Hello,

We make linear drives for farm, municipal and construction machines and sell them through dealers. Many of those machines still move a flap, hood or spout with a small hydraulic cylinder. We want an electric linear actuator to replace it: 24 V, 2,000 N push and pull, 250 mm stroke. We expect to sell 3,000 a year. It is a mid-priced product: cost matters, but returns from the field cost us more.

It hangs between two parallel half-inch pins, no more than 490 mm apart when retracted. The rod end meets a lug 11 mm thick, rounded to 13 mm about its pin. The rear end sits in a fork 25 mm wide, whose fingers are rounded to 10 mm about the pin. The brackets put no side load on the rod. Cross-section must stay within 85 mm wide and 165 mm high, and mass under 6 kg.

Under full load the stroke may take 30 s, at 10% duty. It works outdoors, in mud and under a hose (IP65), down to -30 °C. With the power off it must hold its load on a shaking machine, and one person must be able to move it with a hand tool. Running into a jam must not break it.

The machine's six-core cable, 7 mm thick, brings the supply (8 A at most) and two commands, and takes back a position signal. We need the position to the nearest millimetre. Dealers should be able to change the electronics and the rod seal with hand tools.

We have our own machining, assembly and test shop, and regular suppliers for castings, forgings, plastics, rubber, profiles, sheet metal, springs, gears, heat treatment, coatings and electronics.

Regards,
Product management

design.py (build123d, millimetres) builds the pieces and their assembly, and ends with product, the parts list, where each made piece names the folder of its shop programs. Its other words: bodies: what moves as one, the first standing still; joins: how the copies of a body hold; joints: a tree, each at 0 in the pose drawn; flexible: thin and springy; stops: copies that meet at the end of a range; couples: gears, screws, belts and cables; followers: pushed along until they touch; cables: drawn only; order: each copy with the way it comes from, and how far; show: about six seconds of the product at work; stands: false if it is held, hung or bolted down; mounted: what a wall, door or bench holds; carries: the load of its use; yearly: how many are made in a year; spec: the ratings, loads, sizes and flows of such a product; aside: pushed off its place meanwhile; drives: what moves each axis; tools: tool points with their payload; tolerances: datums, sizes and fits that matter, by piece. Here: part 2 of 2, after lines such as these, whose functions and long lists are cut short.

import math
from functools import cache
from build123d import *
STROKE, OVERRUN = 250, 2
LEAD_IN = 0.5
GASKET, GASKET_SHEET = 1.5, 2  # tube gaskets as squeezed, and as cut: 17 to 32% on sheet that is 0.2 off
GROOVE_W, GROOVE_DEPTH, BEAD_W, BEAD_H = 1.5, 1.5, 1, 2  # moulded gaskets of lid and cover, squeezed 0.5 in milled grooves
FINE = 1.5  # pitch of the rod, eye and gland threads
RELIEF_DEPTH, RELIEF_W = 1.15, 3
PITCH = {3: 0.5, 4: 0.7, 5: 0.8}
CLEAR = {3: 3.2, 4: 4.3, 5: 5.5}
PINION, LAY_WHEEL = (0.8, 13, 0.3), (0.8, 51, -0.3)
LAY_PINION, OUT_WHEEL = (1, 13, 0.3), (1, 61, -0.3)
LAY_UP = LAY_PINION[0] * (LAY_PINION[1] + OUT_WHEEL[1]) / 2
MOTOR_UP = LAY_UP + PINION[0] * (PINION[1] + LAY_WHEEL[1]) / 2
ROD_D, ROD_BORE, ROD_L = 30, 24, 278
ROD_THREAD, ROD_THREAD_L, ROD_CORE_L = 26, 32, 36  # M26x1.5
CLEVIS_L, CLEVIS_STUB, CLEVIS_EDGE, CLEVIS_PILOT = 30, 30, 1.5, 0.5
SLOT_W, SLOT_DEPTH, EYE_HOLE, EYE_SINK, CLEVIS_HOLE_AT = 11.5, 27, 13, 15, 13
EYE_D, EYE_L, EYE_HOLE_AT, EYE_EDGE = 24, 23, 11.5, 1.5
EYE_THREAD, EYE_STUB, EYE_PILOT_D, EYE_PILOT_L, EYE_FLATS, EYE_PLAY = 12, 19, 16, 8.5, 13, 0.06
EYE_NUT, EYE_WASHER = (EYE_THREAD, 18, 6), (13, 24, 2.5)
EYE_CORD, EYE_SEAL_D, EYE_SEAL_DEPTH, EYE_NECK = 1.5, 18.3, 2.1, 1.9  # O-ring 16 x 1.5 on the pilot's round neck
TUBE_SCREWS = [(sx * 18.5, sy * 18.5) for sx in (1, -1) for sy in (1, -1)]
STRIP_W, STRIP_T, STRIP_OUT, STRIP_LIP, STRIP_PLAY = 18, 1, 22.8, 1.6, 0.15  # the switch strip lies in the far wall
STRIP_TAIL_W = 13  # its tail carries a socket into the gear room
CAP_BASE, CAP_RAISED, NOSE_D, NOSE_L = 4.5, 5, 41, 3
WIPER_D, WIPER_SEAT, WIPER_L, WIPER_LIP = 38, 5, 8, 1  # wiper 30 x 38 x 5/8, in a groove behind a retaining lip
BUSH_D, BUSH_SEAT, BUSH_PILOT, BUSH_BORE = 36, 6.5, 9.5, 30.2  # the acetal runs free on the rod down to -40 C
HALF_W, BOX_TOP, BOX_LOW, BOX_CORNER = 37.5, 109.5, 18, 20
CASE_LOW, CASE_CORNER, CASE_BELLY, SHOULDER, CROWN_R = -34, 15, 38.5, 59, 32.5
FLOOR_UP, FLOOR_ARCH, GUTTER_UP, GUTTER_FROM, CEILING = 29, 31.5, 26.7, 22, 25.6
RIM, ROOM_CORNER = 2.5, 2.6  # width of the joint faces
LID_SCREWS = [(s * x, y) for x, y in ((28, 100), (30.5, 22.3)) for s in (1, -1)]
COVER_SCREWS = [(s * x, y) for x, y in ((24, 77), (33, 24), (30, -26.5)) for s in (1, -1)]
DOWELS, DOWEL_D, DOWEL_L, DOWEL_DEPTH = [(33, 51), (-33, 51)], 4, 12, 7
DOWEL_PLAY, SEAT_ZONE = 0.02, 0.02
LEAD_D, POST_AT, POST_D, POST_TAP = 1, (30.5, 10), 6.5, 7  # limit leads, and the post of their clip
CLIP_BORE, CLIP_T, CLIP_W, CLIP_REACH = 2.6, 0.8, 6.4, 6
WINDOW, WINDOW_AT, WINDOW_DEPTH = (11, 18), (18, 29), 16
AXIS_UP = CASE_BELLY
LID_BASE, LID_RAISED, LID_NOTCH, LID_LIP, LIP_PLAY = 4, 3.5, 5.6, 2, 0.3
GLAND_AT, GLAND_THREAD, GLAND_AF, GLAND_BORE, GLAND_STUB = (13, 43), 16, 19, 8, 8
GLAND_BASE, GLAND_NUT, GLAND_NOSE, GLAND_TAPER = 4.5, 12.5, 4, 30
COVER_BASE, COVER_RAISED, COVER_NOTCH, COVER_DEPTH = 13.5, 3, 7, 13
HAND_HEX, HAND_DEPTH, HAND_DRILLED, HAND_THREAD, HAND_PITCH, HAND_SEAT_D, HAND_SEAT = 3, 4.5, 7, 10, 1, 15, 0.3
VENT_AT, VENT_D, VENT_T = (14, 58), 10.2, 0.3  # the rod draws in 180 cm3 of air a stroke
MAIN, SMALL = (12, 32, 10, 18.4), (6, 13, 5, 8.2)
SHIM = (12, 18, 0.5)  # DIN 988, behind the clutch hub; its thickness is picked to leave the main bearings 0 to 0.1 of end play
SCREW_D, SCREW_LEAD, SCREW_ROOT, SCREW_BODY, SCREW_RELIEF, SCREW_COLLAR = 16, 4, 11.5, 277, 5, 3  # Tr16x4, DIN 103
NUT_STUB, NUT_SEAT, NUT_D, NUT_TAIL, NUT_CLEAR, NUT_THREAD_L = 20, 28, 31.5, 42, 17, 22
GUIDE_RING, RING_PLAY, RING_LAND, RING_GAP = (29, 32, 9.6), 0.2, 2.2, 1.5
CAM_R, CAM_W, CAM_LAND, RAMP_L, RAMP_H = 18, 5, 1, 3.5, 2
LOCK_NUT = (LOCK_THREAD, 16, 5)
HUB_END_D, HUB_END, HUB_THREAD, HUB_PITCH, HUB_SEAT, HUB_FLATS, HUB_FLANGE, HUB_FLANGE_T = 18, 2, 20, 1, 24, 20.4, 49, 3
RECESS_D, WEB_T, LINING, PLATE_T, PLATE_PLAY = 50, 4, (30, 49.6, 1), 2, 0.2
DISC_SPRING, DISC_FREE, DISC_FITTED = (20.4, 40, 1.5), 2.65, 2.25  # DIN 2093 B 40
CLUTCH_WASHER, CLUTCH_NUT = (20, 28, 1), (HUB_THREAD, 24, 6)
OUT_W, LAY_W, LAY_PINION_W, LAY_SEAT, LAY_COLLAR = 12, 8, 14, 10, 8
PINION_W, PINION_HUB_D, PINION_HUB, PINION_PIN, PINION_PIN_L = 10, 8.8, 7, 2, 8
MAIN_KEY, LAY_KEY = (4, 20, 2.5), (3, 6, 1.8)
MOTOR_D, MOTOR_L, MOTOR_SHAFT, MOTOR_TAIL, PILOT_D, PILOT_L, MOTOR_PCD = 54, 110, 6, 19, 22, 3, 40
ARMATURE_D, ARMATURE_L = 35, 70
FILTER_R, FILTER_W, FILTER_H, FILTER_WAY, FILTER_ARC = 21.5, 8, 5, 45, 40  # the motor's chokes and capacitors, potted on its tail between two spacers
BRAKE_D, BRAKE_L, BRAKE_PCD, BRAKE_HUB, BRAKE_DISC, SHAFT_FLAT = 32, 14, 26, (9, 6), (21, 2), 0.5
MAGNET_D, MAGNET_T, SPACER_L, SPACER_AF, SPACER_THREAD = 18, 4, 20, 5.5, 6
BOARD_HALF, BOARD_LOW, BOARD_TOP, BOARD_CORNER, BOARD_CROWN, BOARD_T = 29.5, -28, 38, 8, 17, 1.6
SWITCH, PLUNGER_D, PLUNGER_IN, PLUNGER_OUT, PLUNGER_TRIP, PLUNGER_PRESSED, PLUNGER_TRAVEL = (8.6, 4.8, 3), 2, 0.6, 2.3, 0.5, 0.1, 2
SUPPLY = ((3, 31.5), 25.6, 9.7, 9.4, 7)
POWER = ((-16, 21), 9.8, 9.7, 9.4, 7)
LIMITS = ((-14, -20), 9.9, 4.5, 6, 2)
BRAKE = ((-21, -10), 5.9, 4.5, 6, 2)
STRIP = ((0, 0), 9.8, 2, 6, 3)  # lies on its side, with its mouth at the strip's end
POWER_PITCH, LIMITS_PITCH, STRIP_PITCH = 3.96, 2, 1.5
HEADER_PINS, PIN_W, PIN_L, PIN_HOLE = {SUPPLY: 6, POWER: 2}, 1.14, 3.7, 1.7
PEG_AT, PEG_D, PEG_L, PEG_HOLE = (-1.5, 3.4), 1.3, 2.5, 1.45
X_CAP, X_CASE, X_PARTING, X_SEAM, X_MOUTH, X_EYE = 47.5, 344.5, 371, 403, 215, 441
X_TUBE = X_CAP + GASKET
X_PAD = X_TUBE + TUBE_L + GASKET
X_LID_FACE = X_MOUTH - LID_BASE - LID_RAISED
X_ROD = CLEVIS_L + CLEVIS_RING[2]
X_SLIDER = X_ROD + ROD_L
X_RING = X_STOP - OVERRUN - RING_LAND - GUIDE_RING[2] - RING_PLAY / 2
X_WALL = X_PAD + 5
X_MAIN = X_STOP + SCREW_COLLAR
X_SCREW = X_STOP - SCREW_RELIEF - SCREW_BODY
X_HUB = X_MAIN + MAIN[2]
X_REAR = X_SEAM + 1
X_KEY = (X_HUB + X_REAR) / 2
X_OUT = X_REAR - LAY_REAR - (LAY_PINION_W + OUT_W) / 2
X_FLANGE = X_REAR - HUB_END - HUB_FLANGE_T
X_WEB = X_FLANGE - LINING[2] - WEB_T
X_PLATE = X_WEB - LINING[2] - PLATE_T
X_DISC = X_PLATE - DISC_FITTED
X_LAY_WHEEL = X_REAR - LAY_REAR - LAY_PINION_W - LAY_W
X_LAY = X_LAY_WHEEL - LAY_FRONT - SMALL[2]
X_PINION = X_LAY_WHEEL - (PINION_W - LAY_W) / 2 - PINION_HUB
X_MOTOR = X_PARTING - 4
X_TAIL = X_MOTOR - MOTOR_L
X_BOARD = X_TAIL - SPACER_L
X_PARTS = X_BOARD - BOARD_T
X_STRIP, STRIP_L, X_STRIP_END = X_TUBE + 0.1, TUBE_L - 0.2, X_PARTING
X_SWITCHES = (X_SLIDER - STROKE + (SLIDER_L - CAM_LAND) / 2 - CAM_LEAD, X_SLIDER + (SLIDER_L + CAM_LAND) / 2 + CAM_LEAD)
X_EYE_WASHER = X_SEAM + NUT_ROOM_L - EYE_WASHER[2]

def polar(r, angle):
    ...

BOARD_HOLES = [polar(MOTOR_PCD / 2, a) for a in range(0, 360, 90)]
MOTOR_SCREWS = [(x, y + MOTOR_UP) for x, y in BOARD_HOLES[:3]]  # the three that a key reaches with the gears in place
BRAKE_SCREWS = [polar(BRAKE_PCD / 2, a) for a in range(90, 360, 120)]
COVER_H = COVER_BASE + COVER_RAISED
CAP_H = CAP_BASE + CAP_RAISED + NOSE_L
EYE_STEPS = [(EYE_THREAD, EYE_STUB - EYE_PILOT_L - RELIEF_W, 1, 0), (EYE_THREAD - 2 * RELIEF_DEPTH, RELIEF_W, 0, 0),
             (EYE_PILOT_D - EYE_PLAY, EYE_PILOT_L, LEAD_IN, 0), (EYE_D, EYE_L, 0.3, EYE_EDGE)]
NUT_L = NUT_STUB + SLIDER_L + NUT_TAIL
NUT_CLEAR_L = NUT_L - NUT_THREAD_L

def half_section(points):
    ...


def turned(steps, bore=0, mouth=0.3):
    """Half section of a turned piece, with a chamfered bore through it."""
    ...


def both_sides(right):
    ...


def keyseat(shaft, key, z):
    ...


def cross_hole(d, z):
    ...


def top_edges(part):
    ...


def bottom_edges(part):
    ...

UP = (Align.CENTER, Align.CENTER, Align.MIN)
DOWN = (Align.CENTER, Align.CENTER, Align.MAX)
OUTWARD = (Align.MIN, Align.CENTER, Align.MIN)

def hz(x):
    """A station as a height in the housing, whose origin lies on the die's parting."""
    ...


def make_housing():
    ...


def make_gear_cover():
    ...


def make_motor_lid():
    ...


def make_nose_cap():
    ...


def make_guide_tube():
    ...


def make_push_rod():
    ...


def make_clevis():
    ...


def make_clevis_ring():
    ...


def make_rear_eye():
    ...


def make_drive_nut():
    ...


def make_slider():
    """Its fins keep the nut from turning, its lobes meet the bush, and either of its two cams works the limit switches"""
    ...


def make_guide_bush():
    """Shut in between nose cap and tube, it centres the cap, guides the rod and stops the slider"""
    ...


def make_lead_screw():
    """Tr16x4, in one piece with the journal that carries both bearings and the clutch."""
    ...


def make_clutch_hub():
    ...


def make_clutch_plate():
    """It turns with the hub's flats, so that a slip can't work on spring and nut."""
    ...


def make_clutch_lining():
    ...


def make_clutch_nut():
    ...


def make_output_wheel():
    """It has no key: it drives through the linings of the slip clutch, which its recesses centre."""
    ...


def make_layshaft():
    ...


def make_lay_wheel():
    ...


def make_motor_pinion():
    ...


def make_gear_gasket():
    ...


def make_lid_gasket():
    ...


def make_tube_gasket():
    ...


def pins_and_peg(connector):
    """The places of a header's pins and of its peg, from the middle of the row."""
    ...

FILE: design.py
def make_control_board():
    with BuildPart() as p:
        with BuildSketch() as s:
            Polygon(*both_sides([(BOARD_HALF, BOARD_LOW), (BOARD_HALF, BOARD_TOP)]), align=None)
            fillet(s.vertices().group_by(Axis.Y)[0], BOARD_CORNER)
            fillet(s.vertices().group_by(Axis.Y)[-1], BOARD_CROWN)
        extrude(amount=BOARD_T)
        with Locations(*BOARD_HOLES):
            Hole(CLEAR[3] / 2)
        for connector in HEADER_PINS:
            pins, peg = pins_and_peg(connector)
            with Locations(connector[0]), Locations(*pins):
                Hole(PIN_HOLE / 2)
            with Locations(connector[0]), Locations(peg):
                Hole(PEG_HOLE / 2)
    return p.part


def make_switch_board():
    with BuildPart() as p:
        Box(STRIP_L, STRIP_W, STRIP_T, align=OUTWARD)
        Box(X_STRIP_END - X_STRIP, STRIP_TAIL_W, STRIP_T, align=OUTWARD)
        fillet(p.edges().filter_by(Axis.Z), 0.5)
    return p.part


# ---------------------------------------------------------------- bought parts

def make_motor():
    with BuildPart() as p:
        Cylinder(MOTOR_D / 2, MOTOR_L, align=DOWN)
        chamfer(p.edges().filter_by(GeomType.CIRCLE), 1)
        Cylinder(PILOT_D / 2 - 0.02, PILOT_L, align=UP)
        chamfer(top_edges(p), LEAD_IN)
        with BuildSketch(Plane.XY.offset(-MOTOR_L)):
            SlotArc(CenterArc((0, 0), FILTER_R, FILTER_WAY - FILTER_ARC / 2, FILTER_ARC, mode=Mode.PRIVATE), FILTER_W)
        extrude(amount=FILTER_H, dir=(0, 0, -1))
        Hole(MOTOR_SHAFT / 2 + 0.03)
        with Locations((0, 0, -MOTOR_L / 2)):
            Cylinder(ARMATURE_D / 2 + 0.5, MOTOR_L - 20, mode=Mode.SUBTRACT)
        with PolarLocations(MOTOR_PCD / 2, 4):
            Cylinder(2, 10, align=DOWN, mode=Mode.SUBTRACT)
        with Locations(*[(*at, -MOTOR_L) for at in BOARD_HOLES + BRAKE_SCREWS]):
            Cylinder(1.5, 8, align=UP, mode=Mode.SUBTRACT)
    return p.part


def make_motor_rotor():
    start = X_TAIL - MOTOR_TAIL
    with BuildPart() as p:
        revolve(turned([(MOTOR_SHAFT, X_PINION + PINION_HUB + PINION_W - start, LEAD_IN, LEAD_IN)]), Axis.Z)
        with Locations((0, 0, MOTOR_TAIL + MOTOR_L / 2)):
            Cylinder(ARMATURE_D / 2, ARMATURE_L)
        with Locations((MOTOR_SHAFT / 2 - SHAFT_FLAT, 0)):  # flat for the brake's hub
            Box(MOTOR_SHAFT, MOTOR_SHAFT, MOTOR_TAIL, align=OUTWARD, mode=Mode.SUBTRACT)
        extrude(cross_hole(PINION_PIN, X_PINION + PINION_HUB / 2 - start), MOTOR_SHAFT, both=True, mode=Mode.SUBTRACT)
    return p.part


def make_brake():
    with BuildPart() as p:
        revolve(turned([(BRAKE_D, BRAKE_L, LEAD_IN, LEAD_IN)], BRAKE_HUB[0] + 0.2), Axis.Z)
        with Locations((0, 0, 1 + BRAKE_HUB[1] / 2)):
            Cylinder(BRAKE_DISC[0] / 2 + 0.2, BRAKE_DISC[1] + 0.1, mode=Mode.SUBTRACT)
        with Locations(*BRAKE_SCREWS):
            Hole(CLEAR[3] / 2)
    return p.part


def make_brake_rotor():
    with BuildPart() as p:
        with Locations((0, 0, 1 + BRAKE_HUB[1] / 2)):
            for d, length in (BRAKE_HUB, BRAKE_DISC):
                Cylinder(d / 2, length)
        with BuildSketch():
            Circle(MOTOR_SHAFT / 2 + 0.01)
            with Locations((0, MOTOR_SHAFT - SHAFT_FLAT + 0.01)):
                Rectangle(MOTOR_SHAFT, MOTOR_SHAFT, mode=Mode.SUBTRACT)
        extrude(amount=BRAKE_L, mode=Mode.SUBTRACT)
    return p.part


def make_ring(bore, outside, width):
    with BuildPart() as p:
        revolve(turned([(outside, width, 0.3, 0.3)], bore), Axis.Z)
    return p.part


def make_washer(bore, outside, thick):
    with BuildPart() as p:
        Cylinder(outside / 2, thick, align=UP)
        Hole(bore / 2)
    return p.part


def make_guide_ring():
    with BuildPart() as p:
        add(make_ring(*GUIDE_RING))
        Box(GUIDE_RING[1], RING_GAP, GUIDE_RING[2], align=OUTWARD, mode=Mode.SUBTRACT)
    return p.part


def make_disc_spring():
    bore, outside, thick = DISC_SPRING
    with BuildPart() as p:
        revolve(half_section([(bore / 2, 0), (bore / 2 + 0.5, 0), (outside / 2, DISC_FITTED - thick), (outside / 2, DISC_FITTED),
                              (outside / 2 - 0.5, DISC_FITTED), (bore / 2, thick)]), Axis.Z)
    return p.part


def make_eye_seal():
    with BuildPart() as p:
        Torus((EYE_PILOT_D + EYE_CORD) / 2, EYE_CORD / 2)
    return p.part


def make_hand_plug():
    with BuildPart() as p:
        Cylinder(7, 3, align=UP)
        Cylinder(HAND_THREAD / 2, 8, align=DOWN)
        chamfer(top_edges(p) + bottom_edges(p), LEAD_IN)
        with BuildSketch(Plane.XY.offset(3)):
            RegularPolygon(2.5, 6, major_radius=False)
        extrude(amount=-5, mode=Mode.SUBTRACT)
    return p.part


def make_lead_clip():
    r = CLIP_BORE / 2 + CLIP_T
    with BuildPart() as p:
        with BuildSketch(Plane.XZ):
            with Locations((-CLIP_REACH, 0)):
                Rectangle(CLIP_REACH + 2.8, 2 * CLIP_T, align=Align.MIN)
            with Locations((-CLIP_REACH, r)):
                Circle(r)
                Circle(CLIP_BORE / 2, mode=Mode.SUBTRACT)
        extrude(amount=CLIP_W / 2, both=True)
        Hole(CLEAR[3] / 2)
    return p.part


def make_vent():
    with BuildPart() as p:
        Cylinder(VENT_D / 2, VENT_T, align=DOWN)
    return p.part


def make_pin(d, length):
    with BuildPart() as p:
        revolve(turned([(d, length, d / 10, d / 10)]), Axis.Z)
    return p.part


def make_key(shaft, key):
    with BuildPart() as p:
        extrude(keyseat(shaft, key, 0), key[0])
    return p.part


def make_pan_screw(d, length):
    head, high = {3: (5.6, 2.4), 4: (8, 3.1), 5: (9.5, 3.7)}[d]
    with BuildPart() as p:
        with BuildSketch(Plane.XZ):
            with BuildLine():
                Polyline((0.28 * head, high), (0, high), (0, -length), (0.38 * d, -length), (d / 2, 0.12 * d - length), (d / 2, 0), (head / 2, 0), (head / 2, 0.42 * high))
                TangentArc((head / 2, 0.42 * high), (0.28 * head, high), tangent=(0, 1))
            make_face()
        revolve(axis=Axis.Z)
        for plane in (Plane.XZ, Plane.YZ):  # cross recess
            with BuildSketch(plane):
                Polygon((-0.1 * d, 0.3 * high), (0.1 * d, 0.3 * high), (0.26 * head, high), (-0.26 * head, high), align=None)
            extrude(amount=0.11 * d, both=True, mode=Mode.SUBTRACT)
    return p.part


def make_cap_screw(d, length):
    head, key = {4: (7, 3), 5: (8.5, 4)}[d]
    with BuildPart() as p:
        Cylinder(head / 2, d, align=UP)
        Cylinder(d / 2, length, align=DOWN)
        chamfer(top_edges(p) + bottom_edges(p), d / 10)
        with BuildSketch(Plane.XY.offset(d)):
            RegularPolygon(key / 2, 6, major_radius=False)
        extrude(amount=-0.55 * d, mode=Mode.SUBTRACT)
    return p.part


def make_thin_nut(bore, across, thick):
    with BuildPart() as p:
        with BuildSketch():
            RegularPolygon(across / 2, 6, major_radius=False)
        extrude(amount=thick)
        revolve(turned([(1.16 * across, thick, 1.2, 1.2)]), Axis.Z, mode=Mode.INTERSECT)
        Hole(bore / 2)
    return p.part


def make_spacer():
    with BuildPart() as p:
        with BuildSketch():
            RegularPolygon(SPACER_AF / 2, 6, major_radius=False)
        extrude(amount=SPACER_L)
        Cylinder(1.5, SPACER_THREAD, align=DOWN)
        with Locations((0, 0, SPACER_L)):
            Cylinder(1.5, SPACER_THREAD, align=DOWN, mode=Mode.SUBTRACT)
    return p.part


def make_gland():
    nut = GLAND_BASE + 0.4
    with BuildPart() as p:
        with BuildSketch():
            RegularPolygon(GLAND_AF / 2, 6, major_radius=False, rotation=30)
        extrude(amount=nut + GLAND_NUT - GLAND_NOSE)
        extrude(p.faces().sort_by(Axis.Z)[-1], GLAND_NOSE, taper=GLAND_TAPER)  # domed nose
        fillet(p.edges().filter_by(Plane.XY).group_by(Axis.Z)[1], GLAND_NOSE)
        fillet(top_edges(p), 1)
        with Locations((0, 0, GLAND_BASE)):
            add(make_washer(GLAND_AF - 2, 2 * GLAND_AF, nut - GLAND_BASE), mode=Mode.SUBTRACT)
        Cylinder(GLAND_THREAD / 2, GLAND_STUB, align=DOWN)
        Hole(GLAND_BORE / 2)
    return p.part


def make_wiper():
    r, lip = WIPER_D / 2, ROD_D / 2
    with BuildPart() as p:
        revolve(half_section([(lip - 0.15, 0), (r - 0.3, 0), (r + 0.04, 0.5), (r + 0.04, WIPER_SEAT), (r - 0.8, WIPER_SEAT), (r - 1, WIPER_SEAT + 1.2),
                              (r - 2, WIPER_SEAT + 1.4), (r - 2.2, WIPER_SEAT + 2.2), (lip + 0.9, WIPER_SEAT + 2.4), (lip + 0.7, WIPER_L),
                              (lip - 0.15, WIPER_L), (lip + 0.8, WIPER_SEAT), (lip + 0.8, 2)]), Axis.Z)
    return p.part


def make_limit_switch():
    with BuildPart() as p:
        Box(*SWITCH, align=UP)
        with Locations((0, 0, SWITCH[2])):
            Cylinder(PLUNGER_D / 2 + 0.05, PLUNGER_IN + PLUNGER_TRAVEL, align=DOWN, mode=Mode.SUBTRACT)
    return p.part


def make_plunger():
    with BuildPart() as p:
        Cylinder(PLUNGER_D / 2, PLUNGER_IN + PLUNGER_OUT, align=DOWN)
        fillet(top_edges(p), 0.9)
    return p.part


def make_socket(connector):
    _, length, width, high, _ = connector
    with BuildPart() as p:
        Box(length, width, high, align=UP)
        with Locations((0, 0, high)):
            Box(length - 1.4, width - 1.4, high - 2, align=DOWN, mode=Mode.SUBTRACT)
        with Locations((0, width / 2, high)):  # key slot
            Box(2, 2, high / 2, align=DOWN, mode=Mode.SUBTRACT)
    return p.part


def make_header(connector):
    pins, peg = pins_and_peg(connector)
    with BuildPart() as p:
        add(make_socket(connector))
        with Locations(*pins):
            Box(PIN_W, PIN_W, PIN_L, align=DOWN)
        with Locations(peg):
            Cylinder(PEG_D / 2, PEG_L, align=DOWN)
        chamfer([e for z in (-PIN_L, -PEG_L) for e in p.edges().filter_by_position(Axis.Z, z - 0.01, z + 0.01)], 0.3)
    return p.part


def make_plug(connector):
    _, length, width, high, grip = connector
    with BuildPart() as p:
        with Locations((0, 0, high)):
            Box(length, width, grip, align=UP)
            Box(length - 1.5, width - 1.5, high - 2, align=DOWN)
        with Locations((0, width / 2 - 0.5, high)):  # key
            Box(1.9, 1, high / 2, align=DOWN)
    return p.part


# ---------------------------------------------------------------- assembly

def point(x, y=0, up=0):
    return [x, y, AXIS_UP + up]


def aft(x, y=0, up=0, turn=0):
    """A piece's z toward the rear eye."""
    return Location(Plane(point(x, y, up), (0, 1, 0), (1, 0, 0))) * Rot(0, 0, turn)


def fore(x, y=0, up=0):
    """A piece's z toward the clevis."""
    return Location(Plane(point(x, y, up), (0, -1, 0), (-1, 0, 0)))


def hanging(x, up):
    return Location(tuple(point(x, 0, up)), (180, 0, 0))


def on_wall(x, out):
    """A piece's z from the tube's far wall toward the rod."""
    return Location(Plane(point(x, out), (1, 0, 0), (0, -1, 0)))


def on_board(connector):
    (u, v), *_ = connector
    return fore(X_PARTS, -u, MOTOR_UP + v)


SWITCH_OUT = STRIP_OUT - STRIP_T
PLUNGER_TIP = SWITCH_OUT - SWITCH[2] - PLUNGER_OUT
SOCKET_OUT = SWITCH_OUT - STRIP[2] / 2

if __name__ == "__main__":
    main_inner, main_outer = make_ring(MAIN[0], MAIN[3], MAIN[2]), make_ring(MAIN[3] + 0.1, MAIN[1], MAIN[2])
    lay_inner, lay_outer = make_ring(SMALL[0], SMALL[3], SMALL[2]), make_ring(SMALL[3] + 0.1, SMALL[1], SMALL[2])
    tube_gasket, switch, plunger, spacer, dowel = make_tube_gasket(), make_limit_switch(), make_plunger(), make_spacer(), make_pin(DOWEL_D, DOWEL_L)
    nose_screw, cover_screw, lid_screw, board_screw = make_pan_screw(5, 20), make_pan_screw(4, 25), make_pan_screw(4, 12), make_pan_screw(3, 6)
    tube_screw, motor_screw, brake_screw, lining = make_cap_screw(5, 20), make_cap_screw(4, 12), make_pan_screw(3, 20), make_clutch_lining()
    assembly = Compound(children=[
        aft(X_PARTING) * make_housing(),  # Housing-1
        aft(X_SEAM) * make_gear_cover(),  # Gear cover-1
        aft(X_SEAM + GROOVE_DEPTH / 2) * make_gear_gasket(),  # Gear gasket-1
        aft(X_SEAM + COVER_DEPTH, *VENT_AT) * make_vent(),  # Vent membrane-1
        aft(X_SEAM + COVER_H - HAND_SEAT, 0, LAY_UP) * make_hand_plug(),  # Hand drive plug-1
        aft(X_HUB, *POST_AT) * make_lead_clip(),  # Lead clip-1
        aft(X_HUB + 2 * CLIP_T, *POST_AT) * make_pan_screw(3, 6),  # Clip screw-1
        fore(X_MOUTH) * make_motor_lid(),  # Motor lid-1
        fore(X_MOUTH - GROOVE_DEPTH / 2) * make_lid_gasket(),  # Lid gasket-1
        aft(X_TUBE) * make_guide_tube(),  # Guide tube-1
        *[aft(x - (GASKET_SHEET - GASKET) / 2) * tube_gasket for x in (X_PAD - GASKET, X_CAP)],  # Tube gasket
        fore(X_CAP) * make_nose_cap(),  # Nose cap-1
        aft(X_CAP - BUSH_SEAT) * make_guide_bush(),  # Guide bush-1
        fore(X_CAP - CAP_H + WIPER_LIP + WIPER_SEAT) * make_wiper(),  # Wiper-1
        aft(X_EYE - EYE_STUB) * make_rear_eye(),  # Rear eye-1
        aft(X_EYE - EYE_SEAL_DEPTH / 2) * make_eye_seal(),  # Eye seal-1
        aft(X_EYE_WASHER) * make_washer(*EYE_WASHER),  # Eye washer-1
        aft(X_EYE_WASHER - EYE_NUT[2]) * make_thin_nut(*EYE_NUT),  # Eye nut-1
        aft(0) * make_clevis(),  # Clevis-1
        aft(CLEVIS_L) * make_clevis_ring(),  # Clevis ring-1
        aft(X_ROD) * make_push_rod(),  # Push rod-1
        aft(X_SLIDER - NUT_STUB, turn=90) * make_drive_nut(),  # Drive nut-1
        aft(X_SLIDER) * make_slider(),  # Slider-1
        aft(X_RING, turn=90) * make_guide_ring(),  # Guide ring-1
        aft(X_SCREW, turn=90) * make_lead_screw(),  # Lead screw-1
        aft(X_KEY, turn=90) * make_key(MAIN[0], MAIN_KEY),  # Spindle key-1
        aft(X_HUB, turn=90) * make_clutch_hub(),  # Clutch hub-1
        aft(X_OUT, turn=90) * make_output_wheel(),  # Output wheel-1
        *[aft(x - LINING[2]) * lining for x in (X_FLANGE, X_WEB)],  # Clutch lining
        aft(X_PLATE) * make_clutch_plate(),  # Clutch plate-1
        aft(X_DISC) * make_disc_spring(),  # Disc spring-1
        aft(X_DISC - CLUTCH_WASHER[2]) * make_washer(*CLUTCH_WASHER),  # Clutch washer-1
        aft(X_DISC - CLUTCH_WASHER[2] - CLUTCH_NUT[2]) * make_clutch_nut(),  # Clutch nut-1
        aft(X_REAR + MAIN[2]) * make_thin_nut(*LOCK_NUT),  # Lock nut-1
        *[aft(x) * main_inner for x in (X_MAIN, X_REAR)],  # Main bearing inner
        *[aft(x) * main_outer for x in (X_MAIN, X_REAR)],  # Main bearing outer
        aft(X_REAR - SHIM[2]) * make_washer(*SHIM),  # Bearing shim-1
        aft(X_LAY, 0, LAY_UP, 90) * make_layshaft(),  # Layshaft-1
        aft(X_LAY_WHEEL, 0, LAY_UP, 90) * make_lay_wheel(),  # Lay wheel-1
        aft(X_LAY_WHEEL + LAY_W / 2, 0, LAY_UP, 90) * make_key(LAY_SEAT, LAY_KEY),  # Lay key-1
        *[aft(x, 0, LAY_UP) * lay_inner for x in (X_LAY, X_REAR)],  # Lay bearing inner
        *[aft(x, 0, LAY_UP) * lay_outer for x in (X_LAY, X_REAR)],  # Lay bearing outer
        aft(X_MOTOR, 0, MOTOR_UP) * make_motor(),  # Motor-1
        aft(X_TAIL - MOTOR_TAIL, 0, MOTOR_UP, 90) * make_motor_rotor(),  # Motor rotor-1
        aft(X_PINION, 0, MOTOR_UP, 90) * make_motor_pinion(),  # Motor pinion-1
        hanging(X_PINION + PINION_HUB / 2, MOTOR_UP + PINION_PIN_L / 2) * make_pin(PINION_PIN, PINION_PIN_L),  # Pinion pin-1
        aft(X_TAIL - MOTOR_TAIL, 0, MOTOR_UP) * make_ring(MOTOR_SHAFT + 0.05, MAGNET_D, MAGNET_T),  # Magnet ring-1
        fore(X_TAIL, 0, MOTOR_UP) * make_brake(),  # Brake-1
        fore(X_TAIL, 0, MOTOR_UP) * make_brake_rotor(),  # Brake rotor-1
        *[fore(X_TAIL - BRAKE_L, y, MOTOR_UP + up) * brake_screw for y, up in BRAKE_SCREWS],  # Brake screw
        *[fore(X_TAIL, y, MOTOR_UP + up) * spacer for y, up in BOARD_HOLES],  # Spacer
        fore(X_BOARD, 0, MOTOR_UP) * make_control_board(),  # Control board-1
        on_board(SUPPLY) * make_header(SUPPLY),  # Supply socket-1
        on_board(SUPPLY) * make_plug(SUPPLY),  # Supply plug-1
        on_board(POWER) * make_header(POWER),  # Power socket-1
        on_board(POWER) * make_plug(POWER),  # Power plug-1
        on_board(LIMITS) * make_socket(LIMITS),  # Limit socket-1
        on_board(LIMITS) * make_plug(LIMITS),  # Limit plug-1
        on_board(BRAKE) * make_socket(BRAKE),  # Brake socket-1
        on_board(BRAKE) * make_plug(BRAKE),  # Brake plug-1
        on_wall(X_STRIP, STRIP_OUT) * make_switch_board(),  # Switch board-1
        aft(X_STRIP_END - STRIP[3], SOCKET_OUT, turn=90) * make_socket(STRIP),  # Strip socket-1
        aft(X_STRIP_END - STRIP[3], SOCKET_OUT, turn=90) * make_plug(STRIP),  # Strip plug-1
        *[on_wall(x, SWITCH_OUT) * switch for x in X_SWITCHES],  # Limit switch
        *[on_wall(x, PLUNGER_TIP + pressed) * plunger for x, pressed in zip(X_SWITCHES, (0, PLUNGER_PRESSED))],  # Plunger
        fore(X_LID_FACE, -GLAND_AT[0], GLAND_AT[1]) * make_gland(),  # Gland-1
        *[aft(X_SEAM - DOWEL_DEPTH, *at) * dowel for at in DOWELS],  # Dowel
        *[fore(X_CAP - CAP_BASE, *at) * nose_screw for at in TUBE_SCREWS],  # Nose screw
        *[aft(X_WALL, *at) * tube_screw for at in TUBE_SCREWS],  # Tube screw
        *[aft(X_SEAM + COVER_BASE, *at) * cover_screw for at in COVER_SCREWS],  # Cover screw
        *[fore(X_MOUTH - LID_BASE, *at) * lid_screw for at in LID_SCREWS],  # Lid screw
        *[aft(X_PARTING, *at) * motor_screw for at in MOTOR_SCREWS],  # Motor screw
        *[fore(X_PARTS, y, MOTOR_UP + up) * board_screw for y, up in BOARD_HOLES],  # Board screw
    ])


# ---------------------------------------------------------------- product

FRONT, REAR, ABOVE, NEAR, FAR = [-1, 0, 0], [1, 0, 0], [0, 0, 1], [0, -1, 0], [0, 1, 0]
FORCE, MOTOR_RPM, MOTOR_NM = 2000, 3000, 0.26
RATIO = LAY_WHEEL[1] / PINION[1] * OUT_WHEEL[1] / LAY_PINION[1]
MOTOR_THRUST = 1000 * MOTOR_NM * RATIO * 2 * math.pi / SCREW_LEAD  # the motor's torque as a force along the rod, before friction
GREY, GEAR_STEEL = "#565658 paint", "case-hardening steel 16MnCr5"
MOTOR_NAME = ("brushed DC motor 54 x 110, 24 V 80 W 4.6 A, 0.26 N m at 3000 rpm, shaft at both ends, "
              "suppressed by a 4.7 uH choke in each lead and 2.2 nF from each brush to the can")
MAIN_NAME = "angular contact ball bearing 7201 B, 12 x 32 x 10"
BRAKE_NAME = "spring-applied holding brake 32 x 14, 0.14 N m, 24 V 5 W, hub for a 6 mm shaft with a flat"
CLUTCH = ["Clutch hub-1", "Clutch lining-1", "Output wheel-1", "Clutch lining-2", "Clutch plate-1", "Disc spring-1", "Clutch washer-1", "Clutch nut-1"]
CONNECTORS = ("Supply", "Power", "Limit", "Brake")
SWITCH_NAME = f"sealed surface-mount microswitch, normally closed, gold contacts, 30 V 0.1 A, opens at {PLUNGER_TRIP} of {PLUNGER_TRAVEL} mm travel"


def copies(name, count):
    return [f"{name}-{n + 1}" for n in range(count)]


def thread(male, d, pitch, start, end, at=(0, 0)):
    return {"male": male, "d": d, "pitch": pitch, "from": [*at, start], "to": [*at, end]}


def made(name, material, finish, *threads, **more):
    return {name: {"folder": name.lower().replace(" ", "_"), "material": material, "finish": finish, **({"threads": threads} if threads else {}), **more}}


def connector_pair(name, bought, grams):
    return {f"{name} {half}": {"bought": bought, "material": "PA6", "finish": "white plastic", "grams": grams} for half in ("socket", "plug")}


def in_line(face, seat_z, dowel_z):
    """The tolerances of one half of the gear case: its datums are the joint face, the main seat and a dowel hole."""
    holes = [[MAIN[1] / 2, 0, seat_z], *[[*at, dowel_z] for at in DOWELS]]
    return {"datums": [[0, RIM / 2 - CASE_BELLY, face], *holes[:2]],
            "features": [{"at": at, "size": "H7", "position": SEAT_ZONE, "ra": 0.8} for at in holes]}


def put(names, way=None, travel=0):
    return {"put": [names] if isinstance(names, str) else names, **({"from": way, "travel": travel} if way else {})}


def wire(d, colour, *stations):
    return {"d": d, "finish": f"{colour} plastic", "through": [["frame", point(*at), way] for *at, way in stations]}


def plug_top(connector, du=0, dv=0):
    (u, v), _, _, high, grip = connector
    return X_PARTS - high - grip, -(u + du), MOTOR_UP + v + dv


def supply_core(k, d, colour):
    """From inside the gland, in a loop behind the lid, up to the supply plug."""
    x, y, up = plug_top(SUPPLY, k * POWER_PITCH)
    dy, dz = polar(2.2, 90 + 60 * k)
    start, low, inner, r = dy - GLAND_AT[0], GLAND_AT[1] + dz, X_LID_FACE + GLAND_STUB, 6
    fan = -GLAND_AT[0] - 2.2 * k
    return wire(d, colour, (X_LID_FACE, start, low, REAR), (inner, start, low, REAR), (inner + r + 3, fan, GLAND_AT[1] + 2 * r, ABOVE),
                (x - r, y, up - r, ABOVE), (x, y, up, REAR))


def over_edge(d, connector, du, lane):
    """The last stations of a lead: past the board's edge, and down into its plug."""
    x, y, up = plug_top(connector, du)
    r = max(3 * d, 4.5)
    return ((X_BOARD, BOARD_HALF + 1.6, lane, FRONT), (x, BOARD_HALF + 0.8, lane, FRONT), (x - r, BOARD_HALF + 0.8 - r, lane, NEAR),
            (x - r, y + r, lane, NEAR), (x, y, up, REAR))


def motor_lead(side, colour):
    """From a choke on the motor's tail to its plug."""
    y, up = polar(FILTER_R + 2, FILTER_WAY + 4 * side)
    return wire(2, colour, (X_TAIL - FILTER_H, y, MOTOR_UP + up, FRONT), *over_edge(2, POWER, side * POWER_PITCH / 2, MOTOR_UP + POWER[0][1] + 1.1 * side))


def brake_lead(side, colour):
    """From the brake's coil to its plug."""
    y, up = polar(BRAKE_D / 2, 3 * side - 39)
    return wire(LEAD_D, colour, (X_TAIL - BRAKE_L + 4, y, MOTOR_UP + up, FAR), *over_edge(LEAD_D, BRAKE, side * LIMITS_PITCH / 2, MOTOR_UP + up))


def limit_lead(k, colour):
    """From the strip's plug through the clip and the window, along the motor, to the board's plug."""
    x, lane, window = X_STRIP_END + STRIP[4], MOTOR_UP + LIMITS[0][1] + 1.3 * k, WINDOW_AT[0] + 1 + 1.3 * k
    dx, dy = polar(0.72, 90 + 90 * k)
    clip = X_HUB + CLIP_T + CLIP_BORE / 2 + dx, POST_AT[0] - CLIP_REACH + dy
    return wire(LEAD_D, colour, (x, SOCKET_OUT, k * STRIP_PITCH, REAR), (*clip, POST_AT[1] - CLIP_W / 2, ABOVE), (*clip, POST_AT[1] + CLIP_W / 2, ABOVE),
                (X_PARTING, window, CEILING - 1, [-0.8, 0, 0.6]), (X_PARTING - WINDOW_DEPTH, window + 3, FLOOR_UP + 6, [-0.95, 0.2, 0.2]),
                (X_TAIL, BOARD_HALF + 1.6, lane, FRONT), *over_edge(LEAD_D, LIMITS, k * LIMITS_PITCH, lane))


product = {
    "name": "Electric linear actuator, 24 V, 2000 N, 250 mm stroke",
    "yearly": 3000,
    "pieces": {
        **made("Housing", "aluminium A380", GREY),
        **made("Gear cover", "aluminium A380", GREY),
        **made("Motor lid", "aluminium A380", GREY),
        **made("Nose cap", "aluminium A380", GREY),
        **made("Guide tube", "aluminium 6063-T6", "anodised aluminium"),
        **made("Push rod", "stainless steel 304", "stainless steel", thread(False, ROD_THREAD, FINE, 0, ROD_THREAD_L),
               thread(False, ROD_THREAD, FINE, ROD_L, ROD_L - ROD_THREAD_L)),
        **made("Clevis", "stainless steel 303", "stainless steel", thread(True, ROD_THREAD, FINE, CLEVIS_L + CLEVIS_STUB, CLEVIS_L + CLEVIS_PILOT + RELIEF_W)),
        **made("Clevis ring", "stainless steel 304", "stainless steel"),
        **made("Rear eye", "stainless steel 303", "stainless steel", thread(True, EYE_THREAD, FINE, 0, EYE_STEPS[0][1])),
        **made("Drive nut", "phosphor bronze", "bronze", thread(True, ROD_THREAD, FINE, 0, NUT_STUB - RELIEF_W),
               thread(False, SCREW_D, SCREW_LEAD, NUT_CLEAR_L, NUT_L)),
        **made("Slider", "acetal (POM)", "white plastic"),
        **made("Guide bush", "acetal (POM)", "black plastic"),
        **made("Lead screw", "steel C45", "steel", thread(True, SCREW_D, SCREW_LEAD, 0, SCREW_BODY)),
        **made("Clutch hub", "alloy steel 42CrMo4", "steel", thread(True, HUB_THREAD, HUB_PITCH, HUB_END, X_PLATE - X_HUB - HUB_PITCH)),
        **made("Clutch lining", "phosphor bronze", "bronze"),
        **made("Clutch plate", "steel C45", "steel"),
        **made("Clutch nut", "steel C45", "steel", thread(False, HUB_THREAD, HUB_PITCH, 0, CLUTCH_NUT[2])),
        **made("Output wheel", GEAR_STEEL, "steel"),
        **made("Layshaft", GEAR_STEEL, "steel"),
        **made("Lay wheel", GEAR_STEEL, "steel"),
        **made("Motor pinion", GEAR_STEEL, "steel"),
        **made("Gear gasket", "rubber NBR", "#505052 rubber"),
        **made("Tube gasket", "rubber NBR", "#505052 rubber"),
        **made("Lid gasket", "rubber NBR", "#505052 rubber"),
        **made("Control board", "FR4", "green plastic"),
        **made("Switch board", "FR4", "green plastic"),
        "Motor": {"bought": MOTOR_NAME, "material": "steel", "finish": "zinc steel", "grams": 720,
                  "threads": [thread(False, 4, PITCH[4], 0, -10, at) for at in BOARD_HOLES]
                  + [thread(False, 3, PITCH[3], -MOTOR_L, 8 - MOTOR_L, at) for at in BOARD_HOLES + BRAKE_SCREWS]},
        "Motor rotor": {"bought": MOTOR_NAME, "material": "steel", "finish": "steel", "grams": 330},
        "Brake": {"bought": BRAKE_NAME, "material": "steel", "finish": "zinc steel", "grams": 70},
        "Brake rotor": {"bought": BRAKE_NAME, "material": "steel", "finish": "steel", "grams": 5},
        "Magnet ring": {"bought": "bonded NdFeB magnet ring 18 x 6 x 4, four poles on its face", "finish": "black plastic", "grams": 6},
        "Main bearing inner": {"bought": MAIN_NAME, "material": "bearing steel 100Cr6", "finish": "steel", "grams": 11},
        "Main bearing outer": {"bought": MAIN_NAME, "material": "bearing steel 100Cr6", "finish": "steel", "grams": 25},
        "Lay bearing inner": {"bought": "BEARING 686"},
        "Lay bearing outer": {"bought": "BEARING 686"},
        "Bearing shim": {"bought": f"shim ring DIN 988 {SHIM[0]} x {SHIM[1]} x {SHIM[2]}", "material": "steel DC01", "finish": "steel"},
        "Clutch washer": {"bought": "shim ring DIN 988 20 x 28 x 1", "material": "steel DC01", "finish": "steel"},
        "Disc spring": {"bought": f"disc spring DIN 2093 B 40 x 20.4 x 1.5, {DISC_FREE} high when free", "material": "spring steel", "finish": "blackened steel"},
        "Guide ring": {"bought": "split piston guide ring 32 x 29 x 9.6, clips into its groove", "material": "acetal (POM)", "finish": "black plastic",
                       "grams": 3, "flexible": True},
        "Eye seal": {"bought": "ORING 16x1.5", "material": "rubber NBR"},
        "Eye washer": {"bought": "ISO7089 M12"},
        "Eye nut": {"bought": "ISO4035 M12x1.5"},
        "Hand drive plug": {"bought": "screw plug DIN 908 M10x1 with captive NBR seal", "material": "stainless steel 304", "finish": "stainless steel",
                            "threads": [thread(True, HAND_THREAD, HAND_PITCH, 0, -8)]},
        "Lead clip": {"bought": "nylon P-clip for 2.6 mm, M3 hole", "material": "PA6", "finish": "white plastic", "grams": 0.2},
        "Clip screw": {"bought": "ISO7045 M3x6"},
        "Brake screw": {"bought": "ISO7045 M3x20"},
        "Vent membrane": {"bought": "self-adhesive vent membrane on a polyester backing, 10.2 x 5.5, IP67", "material": "PET", "finish": "#505052 plastic", "grams": 0.05},
        "Wiper": {"bought": "double-lip rod wiper 30 x 38 x 5/8", "material": "rubber NBR", "finish": "#303030 rubber", "grams": 4},
        "Gland": {"bought": "nylon cable gland M16x1.5 with sealing ring, for 4 to 8 mm, IP68", "material": "PA6", "finish": "#b8b8b8 plastic", "grams": 6,
                  "threads": [thread(True, GLAND_THREAD, FINE, 0, -GLAND_STUB)]},
        "Limit switch": {"bought": SWITCH_NAME, "finish": "black plastic", "grams": 0.3},
        "Plunger": {"bought": SWITCH_NAME, "finish": "red plastic", "grams": 0.02},
        **connector_pair("Supply", "JST VH 6-way connector, 10 A, shrouded header B6P-VH-FB-B with peg", 1.8),
        **connector_pair("Brake", "JST PH 2-way connector, 2 A", 0.1),
        **connector_pair("Strip", "Molex Pico-Lock 4-way connector, side entry, latching, 3 A", 0.1),
        **connector_pair("Power", "JST VH 2-way connector, 10 A, shrouded header B2P-VH-FB-B with peg", 0.6),
        **connector_pair("Limit", "JST PH 4-way connector, 2 A", 0.2),
        "Spacer": {"bought": f"hexagon standoff M3 x {SPACER_L}, male and female", "material": "brass", "finish": "brass", "grams": 4,
                   "threads": [thread(True, 3, PITCH[3], 0, -SPACER_THREAD), thread(False, 3, PITCH[3], SPACER_L, SPACER_L - SPACER_THREAD)]},
        "Spindle key": {"bought": "parallel key DIN 6885 A 4x4x20", "material": "steel C45", "finish": "steel"},
        "Lay key": {"bought": "parallel key DIN 6885 A 3x3x6", "material": "steel C45", "finish": "steel"},
        "Pinion pin": {"bought": "roll pin ISO 8752 2x8", "material": "spring steel", "finish": "blackened steel"},
        "Dowel": {"bought": "ISO2338 4x12"},
        "Lock nut": {"bought": "ISO4035 M10x1"},
        "Nose screw": {"bought": "ISO7045 M5x20", "finish": "stainless steel"},
        "Cover screw": {"bought": "ISO7045 M4x25", "finish": "stainless steel"},
        "Lid screw": {"bought": "ISO7045 M4x12", "finish": "stainless steel"},
        "Board screw": {"bought": "ISO7045 M3x6"},
        "Tube screw": {"bought": "ISO4762 M5x20"},
        "Motor screw": {"bought": "ISO4762 M4x12"},
    },
    "bodies": {
        "frame": ["Housing-1"],
        "ram": ["Push rod-1", "Clevis-1", "Clevis ring-1", "Drive nut-1", "Slider-1", "Guide ring-1"],
        "screw": ["Lead screw-1", "Spindle key-1", *CLUTCH, "Bearing shim-1", "Lock nut-1", *copies("Main bearing inner", 2)],
        "layshaft": ["Layshaft-1", "Lay wheel-1", "Lay key-1", *copies("Lay bearing inner", 2)],
        "rotor": ["Motor rotor-1", "Motor pinion-1", "Pinion pin-1", "Brake rotor-1", "Magnet ring-1"],
        "outer plunger": ["Plunger-1"],
        "inner plunger": ["Plunger-2"],
    },

    "joins": [
        ["Pinion pin-1", "Motor pinion-1", "press"],
        ["Lay wheel-1", "Layshaft-1", "press"], ["Magnet ring-1", "Motor rotor-1", "glue"], ["Vent membrane-1", "Gear cover-1", "glue"],
        *[[name, "Housing-1", "press"] for name in copies("Dowel", 2)],
        *[[name, "Switch board-1", "solder"] for name in copies("Limit switch", 2)],
        *[[f"{name} socket-1", "Control board-1", "solder"] for name in CONNECTORS],
        ["Strip socket-1", "Switch board-1", "solder"],
        # Threadlocker, as on every screw; each of these threads is tightened, and stands under preload
        ["Clevis-1", "Push rod-1", "glue"], ["Drive nut-1", "Push rod-1", "glue"], ["Eye nut-1", "Rear eye-1", "glue"],
        ["Lock nut-1", "Lead screw-1", "glue"], ["Clutch nut-1", "Clutch hub-1", "glue"],
    ],
    "joints": [
        {"name": "stroke", "type": "slide", "on": "frame", "moves": "ram", "at": point(X_SLIDER), "axis": FRONT, "range": [-OVERRUN, STROKE + OVERRUN]},
        {"name": "screw", "type": "hinge", "on": "frame", "moves": "screw", "at": point(X_MAIN), "axis": REAR},
        {"name": "layshaft", "type": "hinge", "on": "frame", "moves": "layshaft", "at": point(X_LAY, 0, LAY_UP), "axis": REAR},
        {"name": "rotor", "type": "hinge", "on": "frame", "moves": "rotor", "at": point(X_MOTOR, 0, MOTOR_UP), "axis": REAR},
        {"name": "outer limit", "type": "slide", "on": "frame", "moves": "outer plunger", "at": point(X_SWITCHES[0], PLUNGER_TIP), "axis": FAR,
         "range": [0, PLUNGER_TRAVEL]},
        {"name": "inner limit", "type": "slide", "on": "frame", "moves": "inner plunger", "at": point(X_SWITCHES[1], PLUNGER_TIP), "axis": FAR,
         "range": [-PLUNGER_PRESSED, PLUNGER_TRAVEL - PLUNGER_PRESSED]},
    ],
    "stops": [{"joint": "stroke", "at": -OVERRUN, "between": ["Drive nut-1", "Housing-1"]},
              {"joint": "stroke", "at": STROKE + OVERRUN, "between": ["Slider-1", "Guide bush-1"]}],
    # Listed from the stroke back to the rotor; the power runs the other way
    "couples": [
        {"follows": "screw", "drive": "stroke", "ratio": 360 / SCREW_LEAD, "between": ["Lead screw-1", "Drive nut-1"]},
        {"follows": "layshaft", "drive": "screw", "ratio": -OUT_WHEEL[1] / LAY_PINION[1], "between": ["Layshaft-1", "Output wheel-1"]},
        {"follows": "rotor", "drive": "layshaft", "ratio": -LAY_WHEEL[1] / PINION[1], "between": ["Motor pinion-1", "Lay wheel-1"]},
    ],
    "followers": [{"joint": "outer limit", "between": ["Plunger-1", "Slider-1"], "toward": -1},
                  {"joint": "inner limit", "between": ["Plunger-2", "Slider-1"], "toward": -1}],
    # 0.26 N m x 18.4 x 92% through a 4 mm lead at 35%, less the drag of wiper and guides, pushes and pulls 2350 N.
    # Screw, gears and clutch run in lithium grease. In a jam the clutch slips at the peak force and takes the rotor's energy.
    # The brake holds 2.6 N m at the screw both ways; 3000 N would give 1.9 N m on a thread without any friction.
    "drives": [{"joint": "stroke", "by": ["Motor-1", "Motor rotor-1"], "rated": FORCE, "peak": 1.5 * FORCE,
                "speed": round(MOTOR_RPM / 60 / RATIO * SCREW_LEAD), "brake": True}],
    "tools": [{"on": "Clevis-1", "at": point(CLEVIS_HOLE_AT), "payload_kg": 200}],  # along the rod
    # Supply: 24 V DC from the machine, 4.6 A rated and 6.7 A at most, through the gland to J1 (10 A)
    # and the 7 A slow fuse F1, which sits in a holder behind the lid. The machine's stop button cuts it, and the brake closes.
    # Logic: 5 V 10 mA from U4 on the fused rail, for the controller U5.
    # Motor: bridge Q1 to Q4 (60 V 35 A) under the gate driver U3, which chops at 6.5 A, in a start too; two 1 mm2 leads on J2 (10 A).
    # Its chokes and capacitors keep the brushes' noise off these leads, which stay inside the metal housing.
    # To stop, the two low sides short the motor: 27 A that dies away in 13 ms, which warms J2 as 10 A do in 50 ms.
    # Commands: EXTEND and RETRACT, each a contact to 0 V. U5 rests 0.2 s before it reverses,
    # and after 0.2 s over 5.3 A it stops the motor until the command is let go.
    # Limit switches: normally closed, 5 V 1 mA, each in the line by which U5 enables the bridge its way;
    # a lead of four 0.1 mm2 wires with a plug at each end, from J3 to the strip.
    # Brake: 24 V 0.2 A on J4, opened by Q5 40 ms before the motor starts, and closed 0.1 s after it stops.
    # Encoder: Hall latches U1 and U2 on the board, 24 V 6 mA from the fused rail; A and B leave on J1.
    # After a jam the machine zeroes its count at the inner limit.
    # The machine's six-core cable is drawn only from the gland inward
    "cables": [
        wire(GLAND_BORE - 0.2, "grey", (X_LID_FACE - GLAND_NUT, -GLAND_AT[0], GLAND_AT[1], REAR), (X_LID_FACE, -GLAND_AT[0], GLAND_AT[1], REAR)),
        supply_core(2.5, 2, "black"), supply_core(1.5, 2, "red"),
        supply_core(0.5, 1.7, "brown"), supply_core(-0.5, 1.7, "blue"),
        supply_core(-1.5, 1.7, "yellow"), supply_core(-2.5, 1.7, "white"),
        motor_lead(-1, "red"), motor_lead(1, "black"),
        brake_lead(-1, "red"), brake_lead(1, "blue"),
        limit_lead(-1.5, "brown"), limit_lead(-0.5, "red"), limit_lead(0.5, "blue"), limit_lead(1.5, "black"),
    ],
    "order": [
        put("Housing-1"),
        put(["Main bearing outer-1", "Main bearing inner-1"], REAR, 60),
        put(["Lay bearing outer-1", "Lay bearing inner-1"], REAR, 40),
        put(copies("Dowel", 2), REAR, 15),
        # The limit lead is dropped through the window of the empty housing, which passes either of its plugs
        {"group": "board", "steps": [put("Control board-1"), put([f"{name} socket-1" for name in CONNECTORS], FRONT, 15)]},
        {"group": "motor", "steps": [put(["Motor-1", "Motor rotor-1"]), put("Motor pinion-1", REAR, 25), put("Pinion pin-1", ABOVE, 35),
                                     put(["Brake-1", "Brake rotor-1"], FRONT, 25), put(copies("Brake screw", 3), FRONT, 25),
                                     put("Magnet ring-1", FRONT, 15), put(copies("Spacer", 4), FRONT, 30), put("@board", FRONT, 15),
                                     put(copies("Board screw", 4), FRONT, 30)]},
        put("@motor", FRONT, 180),
        put(copies("Motor screw", 3), REAR, 50),
        {"group": "ram", "steps": [put("Drive nut-1"), put("Guide ring-1", REAR, 15), put("Slider-1", FRONT, 45), put("Push rod-1", FRONT, 25),
                                   put("Lead screw-1", REAR, 295)]},
        {"group": "switches", "steps": [put("Switch board-1"), put("Strip socket-1", NEAR, 10),
                                        *[put([f"Limit switch-{n}", f"Plunger-{n}"], NEAR, 10) for n in (1, 2)]]},
        # On the ram's way in, the cam's ramp presses the inner plunger back
        {"group": "tube", "steps": [put("Guide tube-1"), put("@switches", REAR, 290),
                                    {**put("@ram", REAR, 310), "aside": {"Plunger-2": [0, CAM_R - PLUNGER_TIP - PLUNGER_PRESSED, 0]}}]},
        put("Tube gasket-1", FRONT, 130),
        put("@tube", FRONT, 215),
        put(copies("Tube screw", 4), REAR, 105),
        put("Strip plug-1", REAR, 60),
        put("Lead clip-1", REAR, 50),
        put("Clip screw-1", REAR, 50),
        put("Tube gasket-2", FRONT, 25),
        {"group": "nose", "steps": [put("Nose cap-1"), put("Wiper-1", FRONT, 10), put("Guide bush-1", REAR, 20)]},
        put("@nose", FRONT, 35),
        put(copies("Nose screw", 4), FRONT, 40),
        {"group": "clevis", "steps": [put("Clevis-1"), put("Clevis ring-1", REAR, 35)]},
        # The screw's bare journal runs the ram out, and a soft split clamp holds the rod: the slider's fins can't take the clevis's torque
        put("@clevis", FRONT, 35),
        {"put": ["Spindle key-1"], "path": [[0, 0, 5], [50, 0, 0]]},
        {"group": "layshaft", "steps": [put("Layshaft-1"), put("Lay key-1", ABOVE, 10), put("Lay wheel-1", FRONT, 20)]},
        put("@layshaft", REAR, 55),
        {"group": "clutch", "steps": [put(CLUTCH[0]), *[put(name, FRONT, 30) for name in CLUTCH[1:]]]},
        put("@clutch", REAR, 50),
        put("Bearing shim-1", REAR, 25),
        put(["Main bearing outer-2", "Main bearing inner-2"], REAR, 25),
        put(["Lay bearing outer-2", "Lay bearing inner-2"], REAR, 20),
        put("Lock nut-1", REAR, 15),
        {"group": "eye", "steps": [put("Rear eye-1"), put("Eye seal-1", FRONT, 25)]},
        {"group": "cover", "steps": [put("Gear cover-1"), put("@eye", REAR, 25), put("Eye washer-1", FRONT, 35), put("Eye nut-1", FRONT, 35),
                                     put("Vent membrane-1", FRONT, 20), put("Gear gasket-1", FRONT, 10)]},
        put("@cover", REAR, 25),
        put(copies("Cover screw", 6), REAR, 50),
        put("Hand drive plug-1", REAR, 15),
        put([f"{name} plug-1" for name in CONNECTORS], FRONT, 35),
        {"group": "lid", "steps": [put("Motor lid-1"), put("Gland-1", FRONT, 15), put("Lid gasket-1", REAR, 10)]},
        put("@lid", FRONT, 20),
        put(copies("Lid screw", 4), FRONT, 20),
    ],
    "tolerances": {"Housing": in_line(hz(X_SEAM), hz(X_MAIN) + MAIN[2] / 2, hz(X_SEAM) - DOWEL_DEPTH / 2),
                   "Gear cover": in_line(0, MAIN[2] / 2, DOWEL_DEPTH / 2)},
    "show": [{"move": {"stroke": STROKE}, "seconds": 3}, {"move": {"stroke": 0}, "seconds": 3}],
    "carries": [{"on": ["Clevis-1"], "newtons": FORCE, "way": REAR}],
    "stands": False,
    "mounted": ["Rear eye-1"],
    "spec": {
        "size": [X_EYE + EYE_L, 2 * HALF_W, BOX_TOP + CASE_BELLY],
        "grams": 5200,
        "volts": 24, "watts": 110, "ip": 65,
        "work": [{"drive": "stroke", "by": "motor", "out": "stroke", "travel": STROKE, "newtons": FORCE, "rated": round(MOTOR_THRUST)}],
        "loads": [{"on": "Clevis-1", "newtons": FORCE, "way": way, "at": point(CLEVIS_HOLE_AT)} for way in (FRONT, REAR)],
    },
}
